We're bidding on a tender from the joint purchasing office of several public broadcasters. They want a small filming quadcopter, a cinewhoop, for studios, halls and dry outdoor work. Plan on 500 a year. It flies close to sets and people, so a flat wall must touch the aircraft before it touches a propeller. Ready to fly it must fit a 200 x 200 x 100 mm case compartment and weigh under 300 g without the extra camera. They also want at least four minutes of gentle flying per pack, spares for five years, and propellers and guards that one hand tool can change on location.

The kit is already approved, so build round it: 4S 14.8 V, 720 mAh packs, 30 x 68 x 18 mm, with XT30 plugs; 2.5-inch three-blade propellers with a 1.5 mm bore and two M2 screws 5 mm apart; a 33 mm square flight controller and a 33.5 x 33.5 x 13 mm video transmitter, both on a 25.5 mm square M2 pattern; and a 20 mm wide camera with M2 side screws. The transmitter runs warm. The camera must set by hand anywhere from level to 45° up, and nothing of the aircraft may show in a picture 120° wide. Now and then they'll add a 30 g stripped action camera on top, on two 3 mm fingers with an M3 cross bolt. That mount has to survive 10 g.

Full thrust should be 2.5 N per rotor. Each point it lands on must take 10 N upward. Assume 0 to 40 °C, no rain. On money: everything apart from the approved kit has to come in under 120 euros per aircraft, assembled. The tender scores price heavily, and we can't sink a lot into tooling for 500 a year. How you build it is up to you.

---

**What the brief comes to**

With the 30 g camera I allow 292 g, or 2.86 N. Hover is then 0.72 N a rotor, and 4 x 2.5 N is 3.5 times the weight. A 10 g landing is 28.6 N, on average 9.5 N on each of three feet, close to the 10 N asked. With the weight over the middle, a single tail foot 75 mm behind it and a front pair 48.5 mm ahead, the tail takes 28.6 x 48.5 / 123.5 = 11.2 N. The action camera at 10 g pulls 3 N.

Axes: x right, y forward, z up from the main plate's underside, midway between the motors.

**1. Propellers below the plate, open guards above**

Full ducts protect better, but they catch side wind and still need feet and battery rails. I use two flat guards that slope down and outward at 28° like a roof. They carry the front feet, strap and canopy as well.

The motors hang under the plate, so the wash leaves without striking it. Above the plate, the blades would run into the sloping guards.

Down there the blades lie 22 mm below the guards' noses, which stand only 9.75 mm ahead of them. With the guards alone, an aircraft pitched up more than about 24° would meet a wall head-on with its front propellers. So each front bumper has a horn beside the disc, whose tip is 3.25 mm ahead of the blades and 9.5 mm below them. The least head-on margin is then at about 12° up: 9.75 cos 12° - 22 sin 12° = 5 mm. The horns stand abreast of the lens, out of its picture.

**2. Rotor spacing set by what passes between the discs**

Fore and aft, a 6.5 mm side arm with 2 mm of air on each side needs 63.5 + 6.5 + 4 = 74 mm. Sideways I take 80 mm. The video transmitter's cover, turned 45° with it, then stays 3.1 mm clear of the discs. Square to the aircraft, its corners would point at the propellers.

**3. Phenolic laminate, because of the price**

Carbon laminate is stiffer and much stronger in a crash. The 120 euros decide for phenolic laminate, which also doesn't conduct beside open solder joints. The main plate is 2.5 mm. If one 4.3 mm wide inner arm carried a motor alone, 2.5 N x 25 mm gives 62.5 x 6 / (4.3 x 2.5²) = 14 MPa, against roughly 100 MPa.

The guards are 3.5 mm. A foot load has 8.8 N square to the guard. Taken by the 5.7 mm side rim alone over 45 mm, that is 8.8 x 45 x 6 / (5.7 x 3.5²) = 34 MPa. I estimate that a front foot gives 2.5 mm at 10 N, and the belly has 3.9 mm. At 2.5 mm thick the guard would be (3.5/2.5)³ = 2.7 times softer, and the belly would strike.

**4. Printed seats, not moulded ones**

There are 13 different plastic fittings. Even at 3,000 euros a mould, tooling would add 78 euros to each of the first 500 aircraft. So they are filament-printed in PETG, with ABS for the cover round the warm transmitter. TPU would survive knocks better, but soft seats would let the guard rims move toward the blades.

Each guard sits on an arch, a waist bridge and a rear seat. Moments about its three screws for a 10 N landing give about 28 N of upward pull at the middle screw, and 7 and 11 N of downward push at front and rear. The bridge's jaws also grip the guard's rib.

**5. A circuit board as the lower deck**

A separate lower plate plus a power board would be two pieces and more wiring. One 2 mm FR4 board, 10 mm below the plate, carries the battery socket, a 40 A fuse, the capacitor, a 5 V converter, the buzzer and six LEDs. The controller floats on grommets between plate and board. The transmitter hangs beneath in its cover, with open sides and a floor window for cooling.

**6. A camera ahead of the blades, on soft mounts**

The discs end at y = 68.75 and the level lens face stands at 71.5. The guard noses are the nearest things at the sides of the picture: at the worst tilt they lie about 75° off the lens axis, measured from the front glass, and 66° if the lens's viewpoint is 5 mm deeper. The camera turns between two printed cheeks. Its second screw runs in an arc that stops it at 0° and 50°. The cheeks are screwed under a 2 mm laminate fork on three silicone dampers.

**7. Own motor metalwork round a standard kit**

A complete bought motor would be simpler, but the model may vanish within five years. I buy a 1404 stator, winding and magnet kit with standard 2 x 5 x 2.5 mm bearings, and make the base, bell, flux ring and shaft.

- Torque: at 4,500 rpm/V, 60 / (2π x 4,500) = 2.12 mN·m per amp. That is 12.7 mN·m at 6 A continuous and 21 at 10 A peak.
- Need: I estimate 4 mN·m in hover and 18 at full thrust, to be tested. There is no reducer.
- Bearings: thrust pushes the rotor up against the lower bearing, so the shaft clip doesn't carry it.

**8. Leads kept out of the discs**

Motor leads run under the side arms to the waist, then inward. Transmitter leads go down through the board's window, inside the cover. The camera's coaxial lead has a slack bow for tilt and damper travel. Full throttle can draw up to 40 A through a 30 A XT30, so it is for seconds only, and the plug's heating needs a test. The controller is set to cut back after 3 seconds to 4 x 6 = 24 A, which the motors bear continuously, or lower if the plug's test demands it.

**Making**

- Main plate, guards, camera fork: milled from sheet. The guard is flat with plain through holes, so one shape turned over serves both sides.
- Fittings: printed. The bumpers and waist bridge are solid, and the bumper's layers run along its pointed foot and its horn.
- Motor base and bell: 7075-T6, turned, milled and anodised.
- Flux ring: free-cutting steel, turned and nickel-plated.
- Shaft: 420 stainless, turned, hardened and ground.
- Standoffs and spacers: turned 7075-T6.
- Bought: approved kit, motor kits, bearings, dampers, receiver, antennas, strap, screws.

**Assembly**

1. Build and balance the rotors, close the motors and screw them under the plate.
2. Fit dampers, controller, standoffs, camera fork, arch and bridge.
3. Fit the spacers, board and tail foot.
4. Plug in the transmitter's leads while their other ends are free, then screw up the cover.
5. Push the camera up between its cheeks.
6. Fit rear seats, control antenna and receiver.
7. Fit guards with bumpers, video antennas and canopy.
8. Fit propellers, then pads, pack and strap.

Service: every screw takes a 1.5 mm hex key. A propeller has two. For a guard, take off pack, strap and canopy, then three screws. The battery plug has a 15 mm boot to pull.

**Check against the brief**

| Target | Verdict |
|---|---|
| Case 200 x 200 x 100 mm | Met: about 174 x 170 x 82 mm with antennas and lugs |
| Under 300 g | To be tested: budget 245 g, estimate 262 g |
| Wall touches first | Met: least margin 6.6 mm when level, at the rear, and 5 mm head-on when pitched up, thanks to the bumpers' horns |
| 2.5 N a rotor | To be tested |
| Four minutes | To be tested: 80% of 0.72 Ah at an estimated 8 A is 4.3 min; glass-epoxy guards, if they're needed, may add no more than 0.6 A |
| 10 N a foot | To be tested: rim 34 MPa, but the rib also twists |
| 30 g camera at 10 g | Fit met: two 3.2 mm gaps for the 3 mm fingers, and a 3.2 mm hole for the M3 bolt. Strength at 10 g: to be tested |
| Tilt to 45° | Range met: 0 to 50°. Setting by hand is to be tested: the four side screws' friction must let the camera turn, yet hold it in flight; if it can't do both, the screws get spring washers |
| 120° picture | Met without the action camera, which can show at high tilt: a question for the buyer |
| Approved kit | Met: all its interfaces are provided |
| One tool on location | Met for propellers, and for guards, whose spares we supply with their bumpers tied on |
| 0 to 40 °C, dry | To be tested, above all the transmitter's heat; motors are unsealed |
| Five years of spares | To be tested: own parts can be remade, motor kits need a stock agreement |
| 120 euros | Not costed; served by laminate, printing and the shared guard. To be added up before we bid; if it's over, complete bought motors replace ours, under a five-year stock agreement |

Weak spots: phenolic guards and PETG feet break sooner than carbon and TPU. A broken guard or horn bares the blades, so both must survive a wall-strike test of ten hits at 3 m/s. If they don't, the guard becomes glass-epoxy and the horn thicker. Poles and fingers can still reach the blades from below and through the guards' bays. So a card with flying rules goes with every aircraft. They keep the armed aircraft beyond arm's length of people and clear of stands, forbid launching or catching it by hand, and have the pack unplugged before anyone touches a blade. At the tail the antennas touch a wall first, and a lost control link stops the motors. So the strike test covers them too, and if they break, they move forward of the guards' rear edge. A blown fuse drops the aircraft, but a dead short does that anyway, so the link board's 40 A fuse carries the bursts and opens on a short. The pack's own leads and plug lie ahead of it and stay unprotected. At an estimated 262 g it also misses the lighter rules that many countries apply below 250 g.

Still missing from the model that follows:

- Holding up release: the 5 V rail's resettable fuse, wall-strike test, costing, stock agreement and the other tests named above.
- Also holding it up, until the buyer answers: whether the action camera may show in the picture at high tilt, and whether crews who film close to people can work by the card's rules. If the action camera may not show, its mount moves back; if the crews can't, the guards need closer bays and a screen below the blades.

design.py (build123d, millimetres) builds the pieces and their assembly, and ends with product, the parts list, where each made piece names the folder of its shop programs. Its other words: bodies: what moves as one, the first standing still; joins: how the copies of a body hold; joints: a tree, each at 0 in the pose drawn; holds_by: the pair that keeps a setting, or hand, or load; stops: copies that meet at the end of a range; cables: drawn only; order: each copy with the way it comes from, and how far; show: about six seconds of the product at work; yearly: how many are made in a year; spec: the ratings, loads, sizes and flows of such a product; drives: what moves each axis; tools: tool points with their payload; balances: it walks, flies, swims or balances. Part 1 of 2:

FILE: design.py
"""Sizes are in the aircraft's frame: X to starboard, Y forward, Z up, the origin between the motors on the
main plate's underside."""

import math

from build123d import *


# Screws: all M2, socket cap heads to ISO 4762
M2, M2_PITCH, M2_CLEAR, M2_PILOT = 2, 0.4, 2.2, 1.6
HEAD_D, HEAD_H, HEAD_ROOM, KEY_AF = 3.8, 2, 4.4, 1.5
NUT_AF, NUT_H, WASHER_D, WASHER_T = 4, 1.6, 5, 0.3

# Places on the main plate
MOTOR_X, MOTOR_Y = 40, 37
MOTOR_PCD, MOTOR_CLOCK = 9, 21  # 4 x M2 on the 9 mm circle of 14xx motors
STACK = 25.5  # 25.5 x 25.5 pattern of controller and video unit, turned 45 degrees
STACK_R = STACK / math.sqrt(2)
WAIST_X, MID_POST_Y, TAIL_POST_Y, TAIL_Y = 39, -27, -60.5, -64
SEAT_X, SEAT_Y = 21.3, -66.3
ARCH_X, ARCH_Y = 10.3, 34.3
DAMPER_X, DAMPER_Y = 28.5, 69
DAMPER_REAR_Y = 34  # third damper, inside the arch
PLUG_Y, NOSE_SCREW_Y = -52, 30.5
STACK_AT = [(STACK_R, 0), (-STACK_R, 0), (0, STACK_R), (0, -STACK_R)]
WAIST_AT = [(WAIST_X, 0), (-WAIST_X, 0)]
POSTS_AT = [(0, MID_POST_Y), (0, TAIL_POST_Y)]
DAMPERS_AT = [(DAMPER_X, DAMPER_Y), (-DAMPER_X, DAMPER_Y), (0, DAMPER_REAR_Y)]

# Main plate: starboard halves as (x, y, corner radius)
PLATE_T, SHAFT_ROOM_D, SPINE_X, CROSS_Y, ARM_X = 2.5, 5, 9.5, 4, 44
PLATE_EDGE = [(15, TAIL_Y, 1.5), (18, -70, 2), (25, -70, 3), (42, -45, 10), (47, -34, 6), (ARM_X, -5, 10), (ARM_X, 5, 10),
              (47, 35, 8), (42.5, 44.5, 10), (31.3, 72.7, 2.5), (25.2, 72.7, 2.5), (25.2, 46.3, 2), (14, 38, 2)]
PLATE_REAR_BAY = [(SPINE_X, -53, 3), (17.5, -61.3, 2), (25.3, -61.3, 1.5), (37.8, -44, 1.5), (32.2, -39.6, 2), (35.4, -34.8, 1.5),
                  (36, -30.5, 2), (41.2, -29.8, 2), (37.2, -CROSS_Y, 1.5), (12.3, -CROSS_Y, 1.5), (12.3, -18.5, 1.5), (SPINE_X, -21.8, 1.5)]
PLATE_FRONT_BAY = [(12.3, CROSS_Y, 1.5), (37.2, CROSS_Y, 1.5), (41, 25.5, 3), (39.8, 29.8, 1.5), (36, 30.5, 2), (35.2, 34.5, 1.5),
                   (29, 40, 2), (24, 40, 2), (SPINE_X, 29, 2), (SPINE_X, 19, 1.5), (12.3, 15.5, 1.5)]
PLATE_TRUSS_BAY = [(28, 45, 2), (32.2, 41.5, 1.5), (38.3, 43, 1.5), (30.7, 64, 1.2), (28, 64, 1.2)]
PLATE_STACK_BAY = [(3, -15, 1.2), (4.6, -17.2, 1.2), (8.3, -17.2, 2), (8.3, 12, 2), (5, 15.2, 2)]
WINDOW_W, WINDOW_R = 12.8, 2
PLATE_WINDOWS = [(PLUG_Y, 7.2), (-38.5, 16.5), (25, 8)]  # middle and length: battery plug, capacitor, signal socket

# Guards: (u, y, corner radius), u down the slope of the top face from the ridge
GUARD_T = 3.5
SLOPE, RIDGE_X, RIDGE_Z, NOSE_Y = 28, 0.5, 31.9, 78.5
RAIL_U, TAB_U, NOTCH_U, RIB_Y, RIM_R = 23, 8.5, 18.3, 3.3, 6
NOTCH_Y = (41, 56)
STRAP_U, STRAP_SLOT_Y = (24.8, 29.5), 5.8
RIM_WAIST, RIM_CORNER, RIM_NOSE = (86.5, 12), (95.5, 60), (48.5, NOSE_Y)
BAY_WAIST, BAY_CORNER, BAY_NOSE = (79, RIB_Y), (89.5, 55.5), (49, 71.5)
GUARD_EDGE = [(22, -68.5, 2), (26.5, -75.3, 3), (56, -75.3, 5), (90.5, -63.5, 6), (90.5, -34.5, 10), (86.5, -12, 10), (*RIM_WAIST, 10),
              (*RIM_CORNER, RIM_R), (*RIM_NOSE, 5), (31, NOSE_Y, 3), (17, 68, 2), (17, 57.5, 1), (NOTCH_U, NOTCH_Y[1], 1.2), (NOTCH_U, NOTCH_Y[0], 1.2),
              (11, NOTCH_Y[0], 1.5), (TAB_U, 38.5, 1.5), (TAB_U, 33, 1.5), (12, 30, 2), (20.5, 30, 1.5), (RAIL_U, 27.5, 1.5),
              (RAIL_U, 7.5, 1), (STRAP_U[0], STRAP_SLOT_Y, 1.2), (STRAP_U[0], -STRAP_SLOT_Y, 1.2), (RAIL_U, -7.5, 1), (RAIL_U, -45, 1.5), (22, -47, 1.5)]
GUARD_FRONT_BAY = [(27, 11.5, 3), (51, RIB_Y, 10), (*BAY_WAIST, 8), (*BAY_CORNER, RIM_R), (*BAY_NOSE, 3), (35.3, 71.5, 2), (25, 63, 2), (25, 39.5, 1.2), (27, 37.5, 1.2)]
GUARD_REAR_BAY = [(27, -11.5, 3), (27, -57, 2), (32, -62, 1.5), (32, -66, 1.5), (34.8, -69.5, 1.5), (54.5, -69.5, 3), (85.5, -58, 7),
                  (85.5, -35, 10), (79, -RIB_Y, 8), (51, -RIB_Y, 10)]
GUARD_SLOT = [(STRAP_U[1], -6.2, 1.2), (33, -6.2, 1.2), (38.5, -3, 1.2), (38.5, 3, 1.2), (33, 6.2, 1.2), (STRAP_U[1], 6.2, 1.2)]
GUARD_FRONT_HOLE, GUARD_MID_HOLE, GUARD_REAR_HOLE = (11.5, 35), (43, 0), (24.7, SEAT_Y)
GUARD_HOLES = [GUARD_FRONT_HOLE, GUARD_MID_HOLE, GUARD_REAR_HOLE]
GUARD_PILOT_DEPTH, SEAT_PILOT_DEPTH = 10, 6.5

# Lower deck: the link board on its standoffs
BOARD_T = 2
DECK_GAP, POST_D = 10, 4
BOARD_Z = -DECK_GAP - BOARD_T
BOARD_TAIL_X, BOARD_NOSE_X, BOARD_NOSE_Y, BOARD_DIAMOND, LIMB_Y, LIMB_X = 6.25, 5.5, 48.5, 26, 3.25, 42.5
BOARD_EDGE = [(BOARD_TAIL_X, TAIL_Y, 2), (BOARD_TAIL_X, BOARD_TAIL_X - BOARD_DIAMOND, 2), (BOARD_DIAMOND - LIMB_Y, -LIMB_Y, 2), (LIMB_X, -LIMB_Y, 2),
              (LIMB_X, LIMB_Y, 2), (BOARD_DIAMOND - LIMB_Y, LIMB_Y, 2), (BOARD_NOSE_X, BOARD_DIAMOND - BOARD_NOSE_X, 2), (BOARD_NOSE_X, BOARD_NOSE_Y, 4)]
BOARD_WINDOW = [(11, 0, 1.5), (0, 11, 1.5), (-11, 0, 1.5), (0, -11, 1.5)]
USB_NOTCH_W, USB_NOTCH_OUT = 14, 16  # room for the 12.35 x 6.5 body of a USB-C plug in the rear starboard edge
PRESS_NUT_HOLE, PRESS_NUT_KNURL, PRESS_NUT_SHANK, PRESS_NUT_FLANGE = 3.2, 0.08, 1.5, (4.6, 1.5)  # it takes the cover's front screw
BOARD_HOLES = [*((x, y, M2_CLEAR) for x, y in (*WAIST_AT, *POSTS_AT)), (0, NOSE_SCREW_Y, PRESS_NUT_HOLE)]
XT30_W, XT30_T, XT30_H, XT30_PITCH, XT30_PIN = 10.2, 5.2, 10.5, 5, 2  # XT30 plug pair
XT30_WALL, XT30_DEPTH, XT30_GRIP, XT30_HOLE = 0.6, 5.5, 6.5, 1.8
BOOT_W, BOOT_T, BOOT_H = 8.4, 4.4, 15  # the plug's boot, which two fingers reach between the guard rails
CAP_D, CAP_L, CAP_X, CAP_Y, CAP_PITCH, CAP_LEG = 6.3, 8, -1, -38.5, 2.5, 3.5
FUSE_L, FUSE_W, FUSE_CAP, FUSE_AT = 10.1, 3.1, 1.9, (4.2, -41.5)  # in the positive rail, beside the capacitor
CONVERTER, CONVERTER_AT = (3, 3.8, 1.6), (4.3, -59.5)  # 5 V supply
LED, LEDS_AT = (2, 2, 0.8), [(side * x, 0) for side in (1, -1) for x in (28, 31, 34)]
BUZZER_D, BUZZER_H, BUZZER_Y, BUZZER_PITCH, BUZZER_HOLE = 9, 5.5, 44, 4, 0.8
SPARE_Y, SPARE_PITCH, SPARE_HOLE = 34, 1.5, 0.6  # the spare serial port: TX3, RX3, ground, 5 V
SPARE_PADS = [(0, SPARE_Y + k * SPARE_PITCH) for k in range(4)]
SOCKET_Y, SH_PITCH, SH_T, SH_H, LINK_WAYS, VIDEO_WAYS = 24.8, 1, 2.9, 4.3, 7, 6  # JST SH
POWER_PAD_X, POWER_PAD_Y, POWER_HOLE, RX_PAD_Y, RX_PAD_PITCH = 3.7, -31.5, 2.3, -34.8, 2

# Controller, video unit, receiver
FC_SIZE, FC_T, FC_Z, FC_HOLE, GROMMET_D, GROMMET_H = 33, 1.4, -5.6, 3, 4.5, 6.6
FC_SOCKET_SHIFT = 3.5
FC_PHASE_PAD, FC_POWER_PAD, FC_PAD_T = (1.4, 1.4), (3, 3.6), 0.2
USB_W, USB_H, USB_L = 8.9, 3.2, 7.3  # USB-C socket under the rear starboard edge
VTX_SIZE, VTX_H, VTX_R, VTX_SMALL_PATTERN = 33.5, 13, 5, 20
VTX_PORT_OUT, VTX_PORT_L, VTX_PORT_H, VTX_PORTS_W = 10.5, 4, 2.6, (8, 8, 4, 4)  # on its top: controller, camera and both antennas
RX_W, RX_L, RX_H, RX_Y, SLEEVE_T, RX_PAD_T = 11.6, 16, 3, -45.5, 0.3, 1

# Printed fittings
FEET_Z, FIT = -38.5, 0.2  # the plane of the three feet; room beside a printed face
COVER_Z, COVER_FLOOR, COVER_WALL, COVER_TIP, COVER_WINDOW, LUG_T = -34.6, 3.6, 1.6, 24.5, 16.5, 2.6
COVER_SIDE_W, COVER_SIDE_Z, COVER_NOSE_Y, COVER_GUSSET = 24, (-28.5, -15.5), 29.5, 8
ARCH_SPAN, ARCH_HALF, ARCH_WINDOW_X, ARCH_WINDOW_Z = (30.5, 38), 13.5, 5.5, 16
WAIST_SINK = 1  # of the waist screws' heads in the cover's arms
BRIDGE_Z, BRIDGE_RAMP_X, BRIDGE_SEAT_U, BRIDGE_ARM_T = 7, 29, 39, 3  # its middle, over the strap
SADDLE_X, SADDLE_T, SADDLE_TURN, SADDLE_TURN_R = 15.5, 2.5, 14, 1.5  # the pack's seat, with the strap beneath it
SADDLE_Z = BRIDGE_Z - SADDLE_T
EYE_X, EYE_SLOT_X, EYE_WALL = (8.5, 24, 31), 21, 2  # the eyes by which the strap comes up beside the pack
CLIP_U, CLIP_Y, CLIP_LIP, CLIP_DROP, CLIP_BORE = (62.5, 68.5), 5.3, 1.8, 7, 3
JAW_T, JAW_L, JAW_SLIT, JAW_BARB, JAW_LAND = 1.2, 7.5, 0.9, 0.4, 0.2  # long enough to spring in PETG, at 1.2% strain
SEAT_SPAN_X, SEAT_SPAN_Y = (15, 25.5), (-70, -62)
SEAT_WEB = [(11.3, -56.5), (11.3, -63.5), (17, -63.5), (17, -58)]
STEM_FOOT, STEM_RAKE, STEM_SPLAY, STEM_D, STEM_L = (12.5, -53.5, 4), 42, 6, 3.4, 32
STEM_SOCKET, STEM_SOCKET_D, STEM_GRIP, STEM_SLIT = (5, 19), 6.2, 0.1, 1.4
DOME_D, DOME_TOP_D, DOME_L = 14.2, 12.2, 15
TEE_Y, TEE_Z, TEE_D, TEE_HUB, TEE_SPAN, TEE_SWEEP, TEE_WIRE, TEE_CAP = -76.8, -12, 3.4, 19.5, 77.5, 4, 1.6, (3, 11)
TEE_STEM, TEE_COLLAR, TEE_BOSS = 8.5, (4.8, 1.2), (6, 6.4, 5.8)
TEE_CLIP_X, TEE_CLIP_T, TEE_FOOT_X, TEE_FOOT_Y, TEE_FOOT_T = 13, 2.2, 25, (-71.5, -63), 2
TEE_FIN = [(TEE_FOOT_Y[1], 0, 0), (TEE_FOOT_Y[0], 0, 0), (-81, -10, 2), (-80.5, -16, 2), (-74.5, -16, 2), (TEE_FOOT_Y[1], -4, 1)]
TAIL_ROOT, TAIL_TIP = (12, -67, -56.5), (7, -76.5, -73.3)  # width, rear and front
TAIL_END, TAIL_LEAD_X, TAIL_LEAD_Z = 1.2, 4.3, -19
BUMPER_WALL, BUMPER_SKIN, BUMPER_LEGS, TIE_W, TIE_T, TIE_SETBACK = 2.3, 1.2, (17.5, 14), 1, 0.6, 1.6
GUARD_ROOM = GUARD_T + FIT  # a printed channel or catch that takes a guard's edge
BUMPER_H, BUMPER_MIDDLE = GUARD_ROOM + 2 * BUMPER_SKIN, GUARD_ROOM / 2 - GUARD_T
FOOT_ROOT, FOOT_TIP = [(88, 46), (93.8, 45), (95.5, 59), (88.8, 62)], (75.5, 48.5)
FOOT_TIP_W = 3.2
HORN_ROOT, HORN_TIP = [(83.7, 61.2), (87.1, 59.9), (89, 64.7), (85.6, 66)], (72, 70.4, -25)  # it meets a wall before the front blades do
CANOPY_Z, CANOPY_TOP_X, CANOPY_WALL, CANOPY_LAP, CANOPY_BARB, CANOPY_NOSE_Y = 33, 7, 1.4, 1.5, 0.9, 58
LUG_W, LUG_GAP, LUG_HOLE = 2.5, 3.2, 3.2  # three lugs for the two 3 mm fingers of a light action camera's M3 mount
LUG_RISE, LUG_R, LUG_NUT_AF, LUG_NUT_DEPTH = 5.5, 4.5, 5.7, 1.2  # for finger ends to R5, with a pocket for the mount's ISO 4032 M3 nut
TONGUE_W, TONGUE_L, TONGUE_Z, TONGUE_SEAT = 10, 6, (18.5, 26.5), 2.4  # the canopy's tongue, and the depth of its screw's seat in the arch
LUG_Y = (NOTCH_Y[0] + FIT + CANOPY_NOSE_Y) / 2
CANOPY_SCREW = Pos(0, ARCH_SPAN[0] + TONGUE_SEAT, sum(TONGUE_Z) / 2) * Rot(90, 0, 0)

# Camera and its floating cradle
DAMPER_NECK, DAMPER_D, DAMPER_GAP, DAMPER_LIP = 3.2, 6.4, 3.5, 1.3
CRADLE_Z, CRADLE_T = PLATE_T + DAMPER_GAP, 2
CAMERA_SEAM_Y, SEAM = 1.5, 0.3  # seams of bought cases are this wide and deep
CAMERA_W, CAMERA_H, CAMERA_BACK, CAMERA_SHOULDER, CAMERA_RIM, CAMERA_PETAL = 20, 21, -11, 6.5, 13, 15.3
PIVOT_Y, PIVOT_Z, LOCK_R, TILT, TILT_MAX = 58.5, 12.5, 4.5, 10, 50  # the arc and its range
CHEEK_T, CHEEK_LUG_T, CHEEK_SCREW, CHEEK_POCKET = 2.4, 2, (15.5, 62), 1.4
CHEEK_X, CHEEK_Z = CAMERA_W / 2 + CHEEK_T, CRADLE_Z - CHEEK_LUG_T
CHEEK_EDGE = [(53, CHEEK_Z, 0.5), (68, CHEEK_Z, 0.5), (68, 10, 2), (64, 18.7, 2), (55, 18.7, 2), (53, 16, 2)]
CRADLE_EDGE = [(4, 30.3, 3.5), (4, 39.5, 1.2), (9, 39.9, 2), (17, 45, 3), (17, 55.5, 2), (33, 67.3, 3), (30.5, 73, 3), (25.5, 72.7, 3),
               (15.5, 67, 2), (CHEEK_X, 67, 1), (CHEEK_X, 47, 1.5), (7, 43.7, 2)]
CRADLE_BAY = [(19, 59.8, 1.1), (27.5, 66, 1.1), (22.5, 68, 1.1), (19, 66, 1.1)]

# Battery and strap
BATTERY_W, BATTERY_L, BATTERY_Y = 30, 68, -6
BATTERY_H = 18
STRAP_W, STRAP_T, RING_X, RING_SIZE, RING_R, RING_WIRE = 10, 1, 12.5, (7, 16), 3, 1.2
STITCH, STITCH_PITCH, STITCH_Y = (2, 0.4, 0.2), 3, 4
BATTERY_Z = BRIDGE_Z
# Four pads on the spine stand 3 above the screw heads, and the strap squeezes them 0.5 until the pack meets the saddle
BATTERY_PAD, BATTERY_PAD_X, BATTERY_PADS_Y = (6, 5.5, 5), 6, (18.1, MID_POST_Y)
BATTERY_TOP, BATTERY_REAR = BATTERY_Z + BATTERY_H, BATTERY_Y - BATTERY_L / 2
BALANCE_X, XH_PITCH, XH_SIZE = 7, 2.5, (13, 4, 7.5)  # JST XH five-way balance plug

# Motor: 1404 outrunner, 9 teeth and 12 magnets; z from its seat on the plate
BELL_D, BELL_RIM_Z, BELL_FLOOR_Z, BELL_FACE_Z, BELL_FACE_D, BELL_SHOULDER_Z = 18.6, -3.2, -9.5, -12.5, 10, -10.8
SPOKES, SPOKE_W, VENT_R, VENT_CORNER, VENT_Z = 6, (1.8, 1.1), (5.1, 8), 1.05, -9.3
FLANGE_T, EAR_D, EAR_ROOT_R = 2.5, 3.8, 2.5
TUBE_D, TUBE_END_Z, TUBE_BORE, STATOR_SEAT_D = 6.2, -9.2, 4.2, 6.8
BEARING_BORE, BEARING_D, BEARING_W, INNER_RING_D, SHIM_T = 2, 5, 2.5, 3, 0.3  # MR52ZZ
TEETH, STATOR_D, STATOR_H, STATOR_Z, YOKE_D, TOOTH_W, SHOE_T, COIL_BUILD = 9, 14, 4, -8.2, 8, 1.3, 0.5, 0.75
POLES, AIR_GAP, MAGNET_T, MAGNET_ARC, MAGNET_H, RING_T = 12, 0.2, 1, 25, 4.6, 0.5
MAGNET_Z, MAGNET_EDGE = STATOR_Z + (STATOR_H - MAGNET_H) / 2, 0.15
LEDGE_D, COMB_H, NEST_R, NEST_CORNER = 14.6, 0.6, (5.6, 8.65), 0.8  # each magnet stands on the bell's ledge, in a nest between two teeth
RING_Z = MAGNET_Z + COMB_H
RING_ID = STATOR_D + 2 * (AIR_GAP + MAGNET_T)
RING_OD = RING_ID + 2 * RING_T
BOND, PRESS, LEAD_IN = 0.04, 0.02, 0.2  # on the diameter: a glue line, a press fit in a reamed H7 bore; the chamfer of both
BEARING_SEAT_D, JOURNAL_D = BEARING_D + BOND / 2, BEARING_BORE - 0.01  # the bearings are bonded in the base; the shaft slides through them
SHAFT_TOP_Z, SHAFT_END_Z, PROP_BORE, GROOVE_D, GROOVE_W = 1.7, -17.2, 1.5, 1.5, 0.5  # groove for DIN 6799 1.5

# Propeller: 2.5 inch, T-mount (1.5 mm shaft, two M2 holes 5 mm apart); z from the middle of its hub
BLADES, HUB_D, HUB_H, PROP_HOLES, PROP_HOLE_D, SPARE_HOLES, HUB_DRAFT = 3, 10, 5, 5, 2.1, 6.6, 1
BLADE_CAMBER, BLADE_LIFT = 0.03, 0.45
BLADE_SWELL = [(0, 0), (0.1, 0.3), (0.3, 0.7), (0.6, 1), (0.8, 0.9), (0.93, 0.55), (1, 0)]  # share of the chord, and of the thickness there
BLADE_EDGE_T = 0.2
# Blade rows: radius, leading edge, trailing edge, rise from trailing to leading edge, thickness; the root flares into the hub
BLADE_ROWS = [(3.6, 3.1, -3.1, 2.2, 2.9), (5.6, 3.6, -3.5, 2.9, 1.9), (8, 4.8, -4.8, 3.8, 1.35), (13.5, 7.2, -5.8, 5, 1), (19, 7.3, -5.3, 4.7, 0.85),
              (24.5, 6.8, -4.6, 3.7, 0.7), (29, 5.7, -3.9, 2.6, 0.6), (30.6, 4.6, -3.7, 2.1, 0.55), (31.5, 2.6, -3.6, 1.5, 0.45)]
# Rotors: name, side, end, spin seen from above (1: counter-clockwise), angle of the first blade
ROTORS = [("rear right", 1, -1, -1, 99), ("front right", 1, 1, 1, 275), ("rear left", -1, -1, 1, 98), ("front left", -1, 1, -1, 26)]

# Leads
PACK_LEAD_D, POWER_D, PHASE_D, PHASE_PITCH, SIGNAL_D, COAX_D, CAMERA_LEAD_D = 2.2, 2.6, 1.1, 1.15, 0.6, 1.1, 1.4
LEAD_RUN_Z = -7.7  # the video unit's leads run under the controller, and down through the link board's window
PHASE_RUN = [(44.4, 25, -1), (44.6, 15, -1), (42, 8, -1), (35, 5.3, -1), (26, 6.5, -1.2)]
PHASE_SLEEVE, TAPE_Y, TAPE_W, TAPE_T = (4, 1.4, 4), -42, 7, 0.2

UP = (Align.CENTER, Align.CENTER, Align.MIN)
DOWN = (Align.CENTER, Align.CENTER, Align.MAX)
POSE = Pos(0, 0, NOSE_Y) * Rot(-90, 0, 0)
OVER = Rot(180, 0, 0)
SIDES = (1, -1)


def rounded(corners, plane=Plane.XY):
    """A face through corners (x, y, radius), bounded by lines and arcs."""
    turns = []
    for before, here, after in zip([corners[-1], *corners], corners, [*corners[1:], corners[0]]):
        at, radius = Vector(*here[:2]), here[2] if len(here) > 2 else 0
        back, on = (Vector(*before[:2]) - at).normalized(), (Vector(*after[:2]) - at).normalized()
        half = math.acos(back.dot(on)) / 2
        leg, rise = radius / math.tan(half), radius / math.sin(half) - radius
        turns.append((at + back * leg, at + (back + on).normalized() * rise, at + on * leg) if radius else (at,))
    edges = []
    for turn, following in zip(turns, [*turns[1:], turns[0]]):
        edges += [Edge.make_three_point_arc(*turn)] if len(turn) > 1 else []
        edges.append(Edge.make_line(turn[-1], following[0]))
    face = Face(Wire(edges))
    return plane * (face if face.normal_at().Z > 0 else -face)


def to_port(corners):
    return [(-x, *rest) for x, *rest in reversed(corners)]


def both(corners):
    return [*corners, *to_port(corners)]


def slope(side=1):
    """The top face of a guard, with its origin on the ridge."""
    return Pos(side * RIDGE_X, 0, RIDGE_Z) * Rot(0, side * SLOPE, 0)


def on_slope(u, w):
    """(x, z) of the place u down the starboard guard and w above its top face."""
    at = (slope() * Pos(u, 0, w)).position
    return at.X, at.Z


def under_guard(x):
    return RIDGE_Z - GUARD_T / math.cos(math.radians(SLOPE)) - (x - RIDGE_X) * math.tan(math.radians(SLOPE))


def guard_screw(hole, side):
    return slope(side) * Pos(side * hole[0], hole[1], 0)


def across(y):
    """The plane (x, z) at y; it faces aft."""
    return Plane.XZ.offset(-y)


def polar(radius, angle):
    return radius * math.cos(math.radians(angle)), radius * math.sin(math.radians(angle))


def motor_seat(side, end):
    return Pos(side * MOTOR_X, end * MOTOR_Y, 0) * Rot(0, 0, -side * end * MOTOR_CLOCK)


def stem(side=1):
    """The foot of a video antenna, z along its stem."""
    x, y, z = STEM_FOOT
    return Pos(side * x, y, z) * Rot(STEM_RAKE, 0, 0) * Rot(0, side * STEM_SPLAY, 0)


def rim_place(toward, distance):
    """On the guard's outer edge, so far from the front corner: x along the edge, y square to it."""
    way = (Vector(*toward) - Vector(*RIM_CORNER)).normalized()
    return Location(Plane(Vector(*RIM_CORNER) + way * distance, x_dir=way, z_dir=(0, 0, 1)))




def make_main_plate():
    with BuildPart() as plate:
        with BuildSketch():
            add(rounded(both(PLATE_EDGE)))
            for bay in (PLATE_REAR_BAY, PLATE_FRONT_BAY, PLATE_TRUSS_BAY):
                add([rounded(bay), rounded(to_port(bay))], mode=Mode.SUBTRACT)
            add(rounded(both(PLATE_STACK_BAY)), mode=Mode.SUBTRACT)
            for y, length in PLATE_WINDOWS:
                with Locations((0, y)):
                    RectangleRounded(WINDOW_W, length, WINDOW_R, mode=Mode.SUBTRACT)
        extrude(amount=PLATE_T)
        with Locations(*[motor_seat(side, end) for _, side, end, *_ in ROTORS]):
            Hole(SHAFT_ROOM_D / 2)
            with PolarLocations(MOTOR_PCD / 2, 4):
                Hole(M2_CLEAR / 2)
        with Locations(*STACK_AT, *WAIST_AT, *POSTS_AT, *both([(SEAT_X, SEAT_Y), (ARCH_X, ARCH_Y)])):
            Hole(M2_CLEAR / 2)
        with Locations(*DAMPERS_AT):
            Hole(DAMPER_NECK / 2)
    return plate.part


def make_guard():
    """One plate serves both sides: turned over, it is the port guard."""
    with BuildPart() as guard:
        with BuildSketch():
            add(rounded(GUARD_EDGE))
            add([rounded(bay) for bay in (GUARD_FRONT_BAY, GUARD_REAR_BAY, GUARD_SLOT)], mode=Mode.SUBTRACT)
        extrude(amount=GUARD_T)
        with Locations(*GUARD_HOLES):
            Hole(M2_CLEAR / 2)
    return guard.part


def make_camera_plate():
    with BuildPart() as plate:
        with BuildSketch():
            add(rounded(both(CRADLE_EDGE)))
            add([rounded(CRADLE_BAY), rounded(to_port(CRADLE_BAY))], mode=Mode.SUBTRACT)
        extrude(amount=CRADLE_T)
        with Locations(*DAMPERS_AT):
            Hole(DAMPER_NECK / 2)
        with Locations(*both([CHEEK_SCREW])):
            Hole(M2_CLEAR / 2)
    return plate.part


def make_link_board():
    with BuildPart() as board:
        with BuildSketch():
            add(rounded(both(BOARD_EDGE)))
            add(rounded(BOARD_WINDOW), mode=Mode.SUBTRACT)
            with Locations(Rot(0, 0, -45) * Pos(USB_NOTCH_OUT + USB_NOTCH_W / 2, 0)):
                RectangleRounded(USB_NOTCH_W, USB_NOTCH_W, 1, mode=Mode.SUBTRACT)
        extrude(amount=BOARD_T)
        for x, y, size in BOARD_HOLES:
            with Locations((x, y)):
                Hole(size / 2)
        with Locations(*both([(XT30_PITCH / 2, PLUG_Y)])):
            Hole(XT30_HOLE / 2)
        with Locations(*both([(POWER_PAD_X, POWER_PAD_Y)])):
            Hole(POWER_HOLE / 2)
        with Locations(*both([(BUZZER_PITCH / 2, BUZZER_Y)])):
            Hole(BUZZER_HOLE / 2)
        with Locations(*SPARE_PADS):
            Hole(SPARE_HOLE / 2)
    return board.part


def make_post(bore):
    with BuildPart() as post:
        Cylinder(POST_D / 2, DECK_GAP, align=UP)
        chamfer(post.edges().filter_by(GeomType.CIRCLE), LEAD_IN)
        Hole(bore / 2)
    return post.part


def make_standoff():
    return make_post(M2)


def make_spacer():
    return make_post(M2_CLEAR)


# Printed fittings


def make_front_arch():
    crown = [on_slope(TAB_U - FIT, -GUARD_T), on_slope(TAB_U - FIT, -FIT)]
    with BuildPart() as arch:
        with BuildSketch(across(ARCH_SPAN[1])):
            add(rounded(both([(ARCH_WINDOW_X, ARCH_WINDOW_Z, 1), (ARCH_WINDOW_X, PLATE_T), (ARCH_HALF, PLATE_T), (ARCH_HALF, under_guard(ARCH_HALF)), *crown])))
        extrude(amount=ARCH_SPAN[1] - ARCH_SPAN[0])
        with Locations(*[guard_screw(GUARD_FRONT_HOLE, side) for side in SIDES]):
            Cylinder(M2_PILOT / 2, GUARD_PILOT_DEPTH, align=DOWN, mode=Mode.SUBTRACT)
        with Locations(*both([(ARCH_X, ARCH_Y, PLATE_T)])):
            Cylinder(M2_PILOT / 2, SEAT_PILOT_DEPTH, align=UP, mode=Mode.SUBTRACT)
        with Locations(CANOPY_SCREW * Pos(0, 0, TONGUE_SEAT)):
            CounterBoreHole(M2_CLEAR / 2, HEAD_ROOM / 2, TONGUE_SEAT)
    return arch.part


def make_waist_bridge():
    """It seats the battery and both guards. The strap runs under its saddle; the jaws at its ends snap over the guards' ribs, above a socket for a dipole."""
    below, rib = -GUARD_T - BRIDGE_ARM_T, RIB_Y - JAW_BARB
    arm = [(EYE_SLOT_X, PLATE_T), (ARM_X + FIT, PLATE_T), (ARM_X + FIT, under_guard(ARM_X + FIT) - BRIDGE_ARM_T), on_slope(CLIP_U[1], below),
           on_slope(CLIP_U[1], -GUARD_T), on_slope(BRIDGE_SEAT_U, -GUARD_T), (BRIDGE_RAMP_X, BRIDGE_Z, 3), (EYE_SLOT_X, BRIDGE_Z)]
    way, (x0, x1, x2) = STRAP_W / 2 + 1.5 * FIT, EYE_X
    half = [(0, STRAP_W / 2), (x0 - EYE_WALL, STRAP_W / 2), (x0, way + EYE_WALL), (x1, way + EYE_WALL), (x2, CROSS_Y)]
    strap_way = [(0, PLATE_T), (EYE_SLOT_X, PLATE_T), (EYE_SLOT_X, BRIDGE_Z), (SADDLE_X, BRIDGE_Z), (SADDLE_X, SADDLE_Z + SADDLE_X - SADDLE_TURN),
                 (SADDLE_TURN, SADDLE_Z, SADDLE_TURN_R), (0, SADDLE_Z)]
    jaw, low = CLIP_Y - JAW_T, -GUARD_T - CLIP_DROP
    # Each barb has a 30 degree ramp on top and a 45 degree ramp beneath, so that a guard goes on and comes off by hand
    clip = [(CROSS_Y, low), (CLIP_Y, low + CLIP_Y - CROSS_Y), (CLIP_Y, CLIP_LIP), (rib + (CLIP_LIP - JAW_BARB - JAW_LAND) * math.tan(math.radians(30)), CLIP_LIP),
            (rib, JAW_BARB + JAW_LAND), (rib, JAW_BARB), (jaw, RIB_Y - jaw), (jaw, -GUARD_T)]
    clip_plane = Plane(slope() * Location(Plane.YZ.offset(CLIP_U[0])))
    with BuildPart() as bridge:
        with BuildSketch(Plane.XY.offset(PLATE_T)):
            add(rounded([*half, *((x, -y) for x, y in reversed(half))]))
        extrude(amount=BRIDGE_Z - PLATE_T)
        with BuildSketch(Plane.XZ):
            add(rounded(strap_way))
        extrude(amount=way, both=True, mode=Mode.SUBTRACT)
        with Locations((0, 0, PLATE_T)):  # the eyes' walls end square
            Box(2 * x0, 2 * (way + EYE_WALL), SADDLE_Z - PLATE_T, align=UP, mode=Mode.SUBTRACT)
        with BuildSketch(Plane.XZ):
            add(rounded(arm))
        extrude(amount=CROSS_Y, both=True)
        with BuildSketch(clip_plane):
            add(rounded(both(clip)))
        extrude(amount=CLIP_U[1] - CLIP_U[0])
        with BuildSketch(clip_plane.offset(-JAW_SLIT)):
            with Locations(*both([(jaw - JAW_SLIT / 2, -(JAW_L + GUARD_T - JAW_SLIT) / 2)])):
                SlotOverall(JAW_L - GUARD_T + JAW_SLIT, JAW_SLIT, rotation=90)
        extrude(amount=CLIP_U[1] - CLIP_U[0] + JAW_SLIT, mode=Mode.SUBTRACT)
        with BuildSketch(clip_plane):
            with Locations((0, below - CLIP_BORE / 4)):
                Circle(CLIP_BORE / 2)
        extrude(amount=CLIP_U[1] - CLIP_U[0], mode=Mode.SUBTRACT)
        with Locations(guard_screw(GUARD_MID_HOLE, 1)):
            Cylinder(M2_PILOT / 2, GUARD_PILOT_DEPTH + 2, align=DOWN, mode=Mode.SUBTRACT)
        with Locations((WAIST_X, 0, 0)):
            Hole(M2_PILOT / 2)
        mirror(about=Plane.YZ)
    return bridge.part


def make_rear_seat(side):
    """The guard's rear post, with a slit socket for a video antenna."""
    (x0, x1), (y0, y1) = SEAT_SPAN_X, SEAT_SPAN_Y
    socket = Plane(stem()).offset(STEM_SOCKET[0])
    with BuildPart() as seat:
        with BuildSketch(Plane.XY.offset(PLATE_T)):
            add(rounded(SEAT_WEB))
        extrude(amount=RIDGE_Z)
        split(bisect_by=Plane(stem() * Location(Plane.XZ)), keep=Keep.TOP)
        with BuildSketch(across(y1)):
            add(rounded([(x0, PLATE_T), (x1, PLATE_T), (x1, under_guard(x1)), (x0, under_guard(x0))]))
        extrude(amount=y1 - y0)
        with BuildSketch(socket):
            Circle(STEM_SOCKET_D / 2)
        extrude(amount=STEM_SOCKET[1] - STEM_SOCKET[0])
        with BuildSketch(Plane(stem())):
            Circle((STEM_D - STEM_GRIP) / 2)
            Rectangle(STEM_SLIT, STEM_SOCKET_D, align=(Align.CENTER, Align.MIN))
        extrude(amount=STEM_L, mode=Mode.SUBTRACT)
        with Locations(guard_screw(GUARD_REAR_HOLE, 1)):
            Cylinder(M2_PILOT / 2, GUARD_PILOT_DEPTH, align=DOWN, mode=Mode.SUBTRACT)
        with Locations((SEAT_X, SEAT_Y, PLATE_T)):
            Cylinder(M2_PILOT / 2, SEAT_PILOT_DEPTH, align=UP, mode=Mode.SUBTRACT)
        if side < 0:
            mirror(about=Plane.YZ, mode=Mode.REPLACE)
    return seat.part


def make_rear_seat_right():
    return make_rear_seat(1)


def make_rear_seat_left():
    return make_rear_seat(-1)


def make_antenna_clip(side):
    y0, y1 = TEE_FOOT_Y
    with BuildPart() as clip:
        with BuildSketch():
            add(rounded([(TEE_CLIP_X, y0), (TEE_FOOT_X, y0, 2), (TEE_FOOT_X, y1, 2), (TEE_CLIP_X, y1)]))
            with Locations((SEAT_X, SEAT_Y)):
                Circle(M2_CLEAR / 2, mode=Mode.SUBTRACT)
        extrude(amount=-TEE_FOOT_T)
        with BuildSketch(Plane.YZ.offset(TEE_CLIP_X)):
            add(rounded(TEE_FIN))
            with Locations((TEE_Y, TEE_Z)):
                Circle((TEE_D - STEM_GRIP) / 2, mode=Mode.SUBTRACT)
                Rectangle(STEM_SLIT, 2 * TEE_D, align=(Align.CENTER, Align.MAX), mode=Mode.SUBTRACT)
        extrude(amount=TEE_CLIP_T)
        if side < 0:
            mirror(about=Plane.YZ, mode=Mode.REPLACE)
    return clip.part


def make_antenna_clip_right():
    return make_antenna_clip(1)


def make_antenna_clip_left():
    return make_antenna_clip(-1)


def make_tail_foot():
    with BuildPart() as foot:
        for z, (width, rear, front) in ((BOARD_Z - TAIL_END, TAIL_ROOT), (FEET_Z + TAIL_END, TAIL_TIP)):
            with BuildSketch(Plane.XY.offset(z)):
                with Locations((0, (rear + front) / 2)):
                    RectangleRounded(width, front - rear, 1)
        loft()
        for end in foot.faces().filter_by(Plane.XY):  # both ends run out square
            extrude(end, amount=TAIL_END)
        width, rear, _ = TAIL_ROOT
        with BuildSketch(Plane.XY.offset(BOARD_Z)):  # the wall that closes the tail and keeps the foot from turning
            add(rounded(both([(width / 2, rear, 1), (width / 2, TAIL_Y - FIT / 2)])))
        extrude(amount=PLATE_T - BOARD_Z)
        with Locations((0, TAIL_POST_Y, BOARD_Z - LUG_T)):
            Hole(M2_CLEAR / 2)
        with BuildSketch(Plane.XY.offset(BOARD_Z - LUG_T)):  # room for the screw's head, open to the front
            with Locations((0, TAIL_POST_Y + HEAD_ROOM / 2)):
                SlotCenterToCenter(HEAD_ROOM, HEAD_ROOM, rotation=90)
        extrude(amount=FEET_Z, mode=Mode.SUBTRACT)
        with BuildSketch(Plane.XZ):  # the receiver's aerial lead is pressed into this groove from the side, clear of the screw's key
            with Locations((TAIL_LEAD_X, TAIL_LEAD_Z)):
                Circle(COAX_D / 2 + FIT)
                Rectangle(width / 2, COAX_D - FIT / 2, align=(Align.MIN, Align.CENTER))
        extrude(amount=-TEE_Y, mode=Mode.SUBTRACT)
    return foot.part


def rim_width(toward, distance, inner):
    """How wide the guard's rim is, so far from the front corner."""
    place = rim_place(toward, distance)
    a, b = ((place.inverse() * Pos(*p)).position for p in (BAY_CORNER, inner))
    return a.Y - a.X * (b.Y - a.Y) / (b.X - a.X)


RIM_LEGS = [(RIM_WAIST, BUMPER_LEGS[0], BAY_WAIST), (RIM_NOSE, BUMPER_LEGS[1], BAY_NOSE)]


def make_bumper(side):
    """A channel round the guard's front corner, with the pointed foot and the horn; built on the guard's top face."""
    ends, ways = [], []
    for toward, distance, inner in RIM_LEGS:
        width, place = rim_width(toward, distance, inner), rim_place(toward, distance)
        ends.append([(*tuple((place * Pos(0, y)).position)[:2], 0.5) for y in (width, -math.copysign(BUMPER_WALL, width))])
        ways.append(Plane(place).x_dir)
    half = math.acos(ways[0].dot(ways[1])) / 2
    corner = Vector(*RIM_CORNER) - (ways[0] + ways[1]).normalized() * (BUMPER_WALL / math.sin(half))
    tips = [(slope().inverse() * Pos(x, y, z + FOOT_TIP_W / 4)).position for x, y, z in ((*FOOT_TIP, FEET_Z), HORN_TIP)]
    sole = -GUARD_T - BUMPER_SKIN
    with BuildPart() as bumper:
        with BuildSketch(Plane.XY.offset(sole)):
            add(rounded([*ends[0], (corner.X, corner.Y, RIM_R + BUMPER_WALL), *ends[1][::-1], (*BAY_CORNER, RIM_R)]))
        extrude(amount=BUMPER_H)
        with BuildSketch(Plane.XY.offset(-GUARD_T)):  # the guard lies on the channel's floor, with room above and at its edge
            add(rounded(GUARD_EDGE))
            offset(amount=FIT)
        extrude(amount=GUARD_ROOM, mode=Mode.SUBTRACT)
        for toward, distance, inner in RIM_LEGS:  # grooves that keep the ties from sliding off
            outside = -math.copysign(BUMPER_WALL, rim_width(toward, distance, inner))
            with Locations(rim_place(toward, distance - TIE_SETBACK) * Pos(0, outside, BUMPER_MIDDLE)):
                Box(TIE_W + FIT, 2 * TIE_T, BUMPER_H, mode=Mode.SUBTRACT)
        for root, tip in zip((FOOT_ROOT, HORN_ROOT), tips):
            with BuildSketch(Plane.XY.offset(sole)):
                add(rounded(root))
            with BuildSketch(Plane(tip)):
                Rectangle(FOOT_TIP_W, FOOT_TIP_W)
            loft()
        if side < 0:
            mirror(about=Plane.YZ, mode=Mode.REPLACE)
    return bumper.part


def make_bumper_right():
    return make_bumper(1)


def make_bumper_left():
    return make_bumper(-1)


def make_canopy():
    """A roof over the camera: its eaves snap round the notches of both guards, and its tongue is screwed to the arch."""
    leg, land = NOTCH_U - FIT / 2, -GUARD_ROOM - CANOPY_BARB / 2
    low = land - CANOPY_WALL + FIT
    eave = on_slope(NOTCH_U + CANOPY_LAP, CANOPY_WALL)
    profile = [(CANOPY_TOP_X, CANOPY_Z), eave, on_slope(NOTCH_U + CANOPY_LAP, 0), on_slope(leg, 0), on_slope(leg, -GUARD_ROOM),
               on_slope(NOTCH_U + CANOPY_BARB, -GUARD_ROOM), on_slope(NOTCH_U + CANOPY_BARB, land), on_slope(leg, low), on_slope(leg - CANOPY_WALL, low),
               on_slope(leg - CANOPY_WALL, FIT * 2), (CANOPY_TOP_X - FIT * 3, CANOPY_Z - CANOPY_WALL)]
    rear, front = NOTCH_Y[0] + FIT, NOTCH_Y[1] - FIT * 4
    axis = (LUG_Y, CANOPY_Z + LUG_RISE)
    with BuildPart() as canopy:
        with BuildSketch(across(CANOPY_NOSE_Y)):
            add(rounded(both(profile)))
        extrude(amount=CANOPY_NOSE_Y - rear)
        with BuildSketch():
            add(rounded(both([(NOTCH_U - 3.5, rear), (NOTCH_U, rear + 2), (NOTCH_U, front), (CANOPY_TOP_X + 1, CANOPY_NOSE_Y)])))
        extrude(amount=CANOPY_Z, mode=Mode.INTERSECT)
        for x in (-LUG_W - LUG_GAP, 0, LUG_W + LUG_GAP):
            with BuildSketch(Plane.YZ.offset(x)):
                add(rounded([(rear, CANOPY_Z), (CANOPY_NOSE_Y, CANOPY_Z), *((LUG_Y + y, axis[1] + z) for y, z in (polar(LUG_R, 45), polar(LUG_R, 135)))]))
                with Locations(axis):
                    Circle(LUG_R)
                    Circle(LUG_HOLE / 2, mode=Mode.SUBTRACT)
            extrude(amount=LUG_W / 2, both=True)
        with BuildSketch(Plane.YZ.offset(-1.5 * LUG_W - LUG_GAP)):
            with Locations(axis):
                RegularPolygon(LUG_NUT_AF / 2, 6, major_radius=False)
        extrude(amount=LUG_NUT_DEPTH, mode=Mode.SUBTRACT)
        with BuildSketch(Plane.YZ):
            y0, y1, (z0, z1) = ARCH_SPAN[1], ARCH_SPAN[1] + TONGUE_L, TONGUE_Z
            add(rounded([(y0, z0), (y1, z0, 1.5), (y1, CANOPY_Z), (rear, CANOPY_Z), (rear, z1), (y0, z1)]))
        extrude(amount=TONGUE_W / 2, both=True)
        with Locations(CANOPY_SCREW):
            Hole(M2_PILOT / 2)
    return canopy.part


def make_cheek(side):
    """The camera turns on the rear screw; the front screw runs in the arc, whose ends limit the tilt."""
    x, y = CHEEK_SCREW
    overrun = math.degrees((M2_CLEAR - M2) / 2 / LOCK_R)
    with BuildPart() as cheek:
        with BuildSketch(Plane.YZ.offset(CAMERA_W / 2)):
            add(rounded(CHEEK_EDGE))
            with Locations((PIVOT_Y, PIVOT_Z)):
                Circle(M2_CLEAR / 2, mode=Mode.SUBTRACT)
            with BuildLine(mode=Mode.PRIVATE) as way:
                CenterArc((PIVOT_Y, PIVOT_Z), LOCK_R, overrun, TILT_MAX - 2 * overrun)
            SlotArc(way.wire(), M2_CLEAR, mode=Mode.SUBTRACT)
        extrude(amount=CHEEK_T)
        with BuildSketch(Plane.XY.offset(CHEEK_Z)):
            add(rounded([(CHEEK_X, y - 4), (x + 3, y - 3, 2), (x + 3, y + 3, 2), (CHEEK_X, y + 4)]))
            with Locations(CHEEK_SCREW):
                Circle(M2_CLEAR / 2, mode=Mode.SUBTRACT)
        extrude(amount=CHEEK_LUG_T)
        with BuildSketch(Plane.XY.offset(CHEEK_Z)):  # a collar keeps the nut from turning
            add(rounded([(CAMERA_W / 2, y - 4), (CHEEK_X, y - 4), (x + 3, y - 3, 2), (x + 3, y + 3, 2), (CHEEK_X, y + 4), (CAMERA_W / 2, y + 4)]))
            with Locations(CHEEK_SCREW):
                RegularPolygon((NUT_AF + FIT) / 2, 6, major_radius=False, rotation=30, mode=Mode.SUBTRACT)
        extrude(amount=-CHEEK_POCKET)
        if side < 0:
            mirror(about=Plane.YZ, mode=Mode.REPLACE)
    return cheek.part


def make_cheek_right():
    return make_cheek(1)


def make_cheek_left():
    return make_cheek(-1)


def make_video_cover():
    """A basket for the video unit, hung under the link board by two arms and two tongues."""
    diamond = COVER_TIP + LIMB_Y
    lug_z = BOARD_Z - LUG_T
    with BuildPart() as cover:
        with BuildSketch(Plane.XY.offset(COVER_Z)):
            add(rounded(both([(LIMB_Y, MID_POST_Y), (LIMB_Y, -COVER_TIP, 2), (COVER_TIP, -LIMB_Y, 1), (COVER_TIP, LIMB_Y, 1),
                              (LIMB_Y, COVER_TIP, 2), (LIMB_Y, COVER_NOSE_Y, 1)])))
        extrude(amount=BOARD_Z - COVER_Z)
        with BuildSketch(Plane.XY.offset(lug_z)):
            RectangleRounded(2 * LIMB_X, 2 * LIMB_Y, 2)
            with Locations((0, (NOSE_SCREW_Y + MID_POST_Y) / 2)):
                SlotCenterToCenter(NOSE_SCREW_Y - MID_POST_Y, 2 * LIMB_Y, rotation=90)
        extrude(amount=LUG_T)
        with BuildSketch(Plane.XZ):
            add(rounded(both([(COVER_TIP, lug_z - COVER_GUSSET), (COVER_TIP + COVER_GUSSET, lug_z)])))
        extrude(amount=LIMB_Y - FIT * 2, both=True)
        with BuildSketch(Plane.XY.offset(COVER_Z + COVER_FLOOR)):
            pocket = diamond * math.sqrt(2) - 2 * COVER_WALL
            RectangleRounded(pocket, pocket, 6.5, rotation=45)
        extrude(amount=-COVER_Z, mode=Mode.SUBTRACT)
        for turn in (45, -45):  # cooling air and the USB plug pass the open sides
            with BuildSketch(Plane(Rot(0, 0, turn) * Location(Plane.XZ))):
                with Locations((0, sum(COVER_SIDE_Z) / 2)):
                    RectangleRounded(COVER_SIDE_W, COVER_SIDE_Z[1] - COVER_SIDE_Z[0], 2)
            extrude(amount=pocket / 2 + COVER_WALL + FIT, both=True, mode=Mode.SUBTRACT)
        with BuildSketch(Plane.XY.offset(COVER_Z)):
            RectangleRounded(COVER_WINDOW, COVER_WINDOW, 1, rotation=45)
            with PolarLocations(VTX_SMALL_PATTERN / math.sqrt(2), 4):
                Circle(M2_PILOT / 2)
        extrude(amount=COVER_FLOOR, mode=Mode.SUBTRACT)
        with Locations(*[Pos(x, y, COVER_Z) * OVER for x, y in STACK_AT]):
            CounterBoreHole(M2_CLEAR / 2, HEAD_ROOM / 2 - FIT / 2, HEAD_H, COVER_FLOOR + FIT)
        with Locations(*[(x, y, lug_z + WAIST_SINK) for x, y in WAIST_AT], (0, MID_POST_Y, lug_z), (0, NOSE_SCREW_Y, lug_z)):
            Hole(M2_CLEAR / 2)
            Cylinder(HEAD_ROOM / 2, -COVER_Z, align=DOWN, mode=Mode.SUBTRACT)
    return cover.part


# Motor


def make_motor_base():
    with BuildPart() as base:
        with BuildSketch() as flange:
            for turn in (0, 90):
                SlotCenterToCenter(MOTOR_PCD, EAR_D, rotation=turn)
            fillet(flange.vertices().sort_by_distance((0, 0, 0))[:4], EAR_ROOT_R)
        extrude(amount=-FLANGE_T)
        with BuildSketch(Plane.XZ):
            top, r = STATOR_Z + STATOR_H, TUBE_D / 2
            add(rounded([(0, -FLANGE_T), (STATOR_SEAT_D / 2, -FLANGE_T), (STATOR_SEAT_D / 2, top), (r, top),
                         (r, TUBE_END_Z + LEAD_IN), (r - LEAD_IN, TUBE_END_Z), (0, TUBE_END_Z)]))
        revolve(axis=Axis.Z)
        Hole(TUBE_BORE / 2)
        with Locations(Pos(0, 0, 0), Pos(0, 0, TUBE_END_Z) * OVER):
            CounterSinkHole(BEARING_SEAT_D / 2, BEARING_SEAT_D / 2 + LEAD_IN, BEARING_W, 90)
        with PolarLocations(MOTOR_PCD / 2, 4):
            Cylinder(M2 / 2, FLANGE_T, align=DOWN, mode=Mode.SUBTRACT)
    return base.part


def vent():
    """One window between two spokes of the bell, about the x axis."""
    with BuildSketch(mode=Mode.PRIVATE) as window:
        Circle(VENT_R[1])
        Circle(VENT_R[0], mode=Mode.SUBTRACT)
        root, tip = (Vector(polar(r, 180 / SPOKES - math.degrees(w / 2 / r))) for r, w in zip(VENT_R, SPOKE_W))  # the spokes taper outward
        inner, outer = root - (tip - root) / 2, tip + (tip - root)
        add(rounded([(inner.X, -inner.Y), (outer.X, -outer.Y), (outer.X, outer.Y), (inner.X, inner.Y)]), mode=Mode.INTERSECT)
        fillet(window.vertices().filter_by(lambda v: abs(v.Y) > 1), VENT_CORNER)
    return window.face()


def nest():
    """The seat of one magnet between two teeth of the bell, about the x axis."""
    with BuildSketch(mode=Mode.PRIVATE) as seat:
        Circle(NEST_R[1])
        Circle(NEST_R[0], mode=Mode.SUBTRACT)
        apex = -BOND / math.sin(math.radians(MAGNET_ARC / 2))
        x, y = polar(BELL_D, MAGNET_ARC / 2)
        add(rounded([(apex, 0), (apex + x, -y), (apex + x, y)]), mode=Mode.INTERSECT)
        fillet(seat.vertices().filter_by(lambda v: abs(v.Y) > 1), NEST_CORNER)
    return seat.face()

BELL_OUTSIDE = [(BELL_FACE_D / 2, BELL_FACE_Z), (BELL_D / 2 - 0.5, BELL_SHOULDER_Z), (BELL_D / 2, BELL_SHOULDER_Z + 0.5), (BELL_D / 2, BELL_RIM_Z)]


def make_bell():
    bore, window, seat = (RING_OD + BOND) / 2, vent(), nest()
    with BuildPart() as bell:
        with BuildSketch(Plane.XZ):
            add(rounded([(0, BELL_FACE_Z), *BELL_OUTSIDE, (bore, BELL_RIM_Z), (bore, RING_Z), (LEDGE_D / 2, RING_Z), (LEDGE_D / 2, BELL_FLOOR_Z), (0, BELL_FLOOR_Z)]))
        revolve(axis=Axis.Z)
        with BuildSketch(Plane.XY.offset(MAGNET_Z)):
            with PolarLocations(0, POLES, MAGNET_ARC / 2):
                add(seat)
        extrude(amount=COMB_H, mode=Mode.SUBTRACT)
        with BuildSketch(Plane.XY.offset(VENT_Z)):
            with PolarLocations(0, SPOKES):
                add(window)
        extrude(amount=BELL_FACE_Z, mode=Mode.SUBTRACT)
        Hole(BEARING_BORE / 2, -BELL_FACE_Z)
        with Locations((0, PROP_HOLES / 2), (0, -PROP_HOLES / 2)):
            Hole(M2 / 2, -BELL_FACE_Z)
    return bell.part


def make_flux_ring():
    with BuildPart() as ring:
        with BuildSketch(Plane.XZ):
            r0, r1 = RING_ID / 2, RING_OD / 2
            add(rounded([(r0, RING_Z), (r1 - LEAD_IN, RING_Z), (r1, RING_Z + LEAD_IN), (r1, BELL_RIM_Z), (r0, BELL_RIM_Z)]))
        revolve(axis=Axis.Z)
    return ring.part


def make_motor_shaft():
    r, land, end, groove = JOURNAL_D / 2, (BEARING_BORE + PRESS) / 2, PROP_BORE / 2, GROOVE_D / 2
    with BuildPart() as shaft:
        with BuildSketch(Plane.XZ):
            add(rounded([(0, SHAFT_END_Z), (end - LEAD_IN, SHAFT_END_Z), (end, SHAFT_END_Z + LEAD_IN), (end, BELL_FACE_Z), (land - LEAD_IN / 2, BELL_FACE_Z),
                         (land, BELL_FACE_Z + LEAD_IN / 2), (land, BELL_FLOOR_Z), (r, BELL_FLOOR_Z), (r, SHIM_T),
                         (groove, SHIM_T), (groove, SHIM_T + GROOVE_W), (r, SHIM_T + GROOVE_W),
                         (r, SHAFT_TOP_Z - LEAD_IN), (r - LEAD_IN, SHAFT_TOP_Z), (0, SHAFT_TOP_Z)]))
        revolve(axis=Axis.Z)
    return shaft.part


# Bought parts


def blade_lines(row, spin):
    """Points on the back and the face of a cambered section square to the blade; the leading edge is the higher one."""
    x, lead, trail, rise, thick = row
    faces = []
    for way in (1, -1):
        points = []
        for share, swell in BLADE_SWELL:
            camber = 4 * share * (1 - share) * BLADE_CAMBER * (lead - trail)
            half = (BLADE_EDGE_T + swell * (thick - BLADE_EDGE_T)) / 2
            points.append(Vector(x, spin * (trail + share * (lead - trail)), BLADE_LIFT + rise * (share - 0.5) + camber + way * half))
        faces.append(points)
    return faces


def blade_section(row, spin):
    top, under = blade_lines(row, spin)
    return Face(Wire([Edge.make_spline(top), Edge.make_line(top[-1], under[-1]), Edge.make_spline(under[::-1]), Edge.make_line(under[0], top[0])]))


def make_propeller(spin):
    with BuildPart() as blade:
        loft([blade_section(row, spin) for row in BLADE_ROWS])
    with BuildPart() as propeller:
        with BuildSketch():
            Circle(HUB_D / 2)
        extrude(amount=HUB_H / 2, both=True, taper=HUB_DRAFT)
        with PolarLocations(0, BLADES):
            add(blade.part)
        Hole((PROP_BORE + BOND) / 2)
        with Locations((0, PROP_HOLES / 2), (0, -PROP_HOLES / 2)):
            Hole(PROP_HOLE_D / 2)
        with Locations((SPARE_HOLES / 2, 0), (-SPARE_HOLES / 2, 0)):
            Hole(M2_PILOT / 2)
    return propeller.part


def make_propeller_ccw():
    return make_propeller(1)


def make_propeller_cw():
    return make_propeller(-1)


def make_stator_core():
    with BuildPart() as core:
        with BuildSketch(Plane.XY.offset(STATOR_Z)):
            Circle(STATOR_D / 2)
            Circle(STATOR_D / 2 - SHOE_T, mode=Mode.SUBTRACT)
            with PolarLocations(STATOR_D / 2, TEETH, 180 / TEETH):
                Rectangle(3 * SHOE_T, 1, mode=Mode.SUBTRACT)
            with PolarLocations((STATOR_D + YOKE_D) / 4 - SHOE_T / 2, TEETH):
                Rectangle((STATOR_D - YOKE_D) / 2, TOOTH_W)
            Circle(YOKE_D / 2)
            Circle((TUBE_D + BOND) / 2, mode=Mode.SUBTRACT)
        extrude(amount=STATOR_H)
    return core.part


def make_winding():
    """Nine coils, and the ring of their links on the base's side."""
    inner, outer = YOKE_D / 2 + 0.1, STATOR_D / 2 - SHOE_T - 0.2
    with BuildPart() as coil:
        with BuildSketch(Plane.YZ.offset(inner)):
            with Locations((0, STATOR_Z + STATOR_H / 2)):
                RectangleRounded(TOOTH_W + 2 * COIL_BUILD, STATOR_H + 2 * COIL_BUILD + 0.4, 1.2)
                Rectangle(TOOTH_W, STATOR_H, mode=Mode.SUBTRACT)
        extrude(amount=outer - inner)
    with BuildPart() as winding:
        with PolarLocations(0, TEETH):
            add(coil.part)
        with BuildSketch(Plane.XY.offset(STATOR_Z + STATOR_H + 0.2)):
            Circle(inner + 0.6)
            Circle(inner - 0.3, mode=Mode.SUBTRACT)
        extrude(amount=0.5)
    return winding.part


def make_magnet():
    with BuildPart() as magnet:
        with BuildSketch(Plane.XZ):
            with Locations(((RING_ID - MAGNET_T) / 2, STATOR_Z + STATOR_H / 2)):
                Rectangle(MAGNET_T, MAGNET_H)
        revolve(axis=Axis.Z, revolution_arc=MAGNET_ARC)
        chamfer(magnet.edges().filter_by(Axis.Z), MAGNET_EDGE)
    return magnet.part


def make_sleeve(bore, outside, length):
    with BuildPart() as sleeve:
        Cylinder(outside / 2, length, align=UP)
        Hole(bore / 2)
    return sleeve.part


def make_bearing_outer():
    with BuildPart() as ring:
        Cylinder(BEARING_D / 2, BEARING_W, align=UP)
        Hole(INNER_RING_D / 2 + 0.05)
        with Locations((0, 0, 0), (0, 0, BEARING_W)):  # the shields lie below the faces
            Cylinder(TUBE_BORE / 2, 0.3, mode=Mode.SUBTRACT)
    return ring.part


def make_shaft_clip():
    with BuildPart() as clip:
        with BuildSketch():
            Circle(2)
            Circle(GROOVE_D / 2, mode=Mode.SUBTRACT)
            add(rounded([(0, -0.64), (0.5, -0.64), (2, -1), (2, 1), (0.5, 0.64), (0, 0.64)]), mode=Mode.SUBTRACT)
        extrude(amount=0.4)
    return clip.part


def make_screw(length, washer=0):
    with BuildPart() as screw:
        Cylinder(HEAD_D / 2, HEAD_H + washer, align=UP)
        chamfer(screw.edges().sort_by(Axis.Z)[-1], LEAD_IN)
        Cylinder(M2 / 2, length, align=DOWN)
        chamfer(screw.edges().sort_by(Axis.Z)[0], LEAD_IN)
        if washer:
            Cylinder(WASHER_D / 2, washer, align=UP)
        with BuildSketch(Plane.XY.offset(HEAD_H + washer)):
            RegularPolygon(KEY_AF / 2, 6, major_radius=False)
        extrude(amount=-1.1, mode=Mode.SUBTRACT)
    return screw.part


def make_nut():
    with BuildPart() as nut:
        with BuildSketch():
            RegularPolygon(NUT_AF / 2, 6, major_radius=False, rotation=30)
            Circle(M2 / 2, mode=Mode.SUBTRACT)
        extrude(amount=NUT_H)
    return nut.part


def make_press_nut():
    with BuildPart() as nut:
        Cylinder(PRESS_NUT_FLANGE[0] / 2, PRESS_NUT_FLANGE[1], align=UP)
        Cylinder((PRESS_NUT_HOLE + PRESS_NUT_KNURL) / 2, PRESS_NUT_SHANK, align=DOWN)
        chamfer(nut.edges().sort_by(Axis.Z)[0], LEAD_IN)
        Hole(M2 / 2)
    return nut.part


def make_damper():
    neck, r, bore, top = DAMPER_NECK / 2, DAMPER_D / 2, 0.9, CRADLE_Z + CRADLE_T
    with BuildPart() as damper:
        with BuildSketch(Plane.XZ):
            add(rounded([(bore, -DAMPER_LIP), (r - 1, -DAMPER_LIP), (r - 0.2, -0.4), (r - 0.2, 0), (neck, 0), (neck, PLATE_T), (r, PLATE_T, 1), (r, CRADLE_Z, 1),
                         (neck, CRADLE_Z), (neck, top), (r - 0.2, top), (r - 0.2, top + 0.4), (r - 1, top + DAMPER_LIP), (bore, top + DAMPER_LIP)]))
        revolve(axis=Axis.Z)
    return damper.part


def make_grommet():
    with BuildPart() as grommet:
        Cylinder(GROMMET_D / 2, GROMMET_H, align=DOWN)
        with BuildSketch(Plane.XY.offset(FC_Z)):
            Circle(GROMMET_D)
            Circle(FC_HOLE / 2, mode=Mode.SUBTRACT)
        extrude(amount=FC_T, mode=Mode.SUBTRACT)
        Hole(M2 / 2)
    return grommet.part
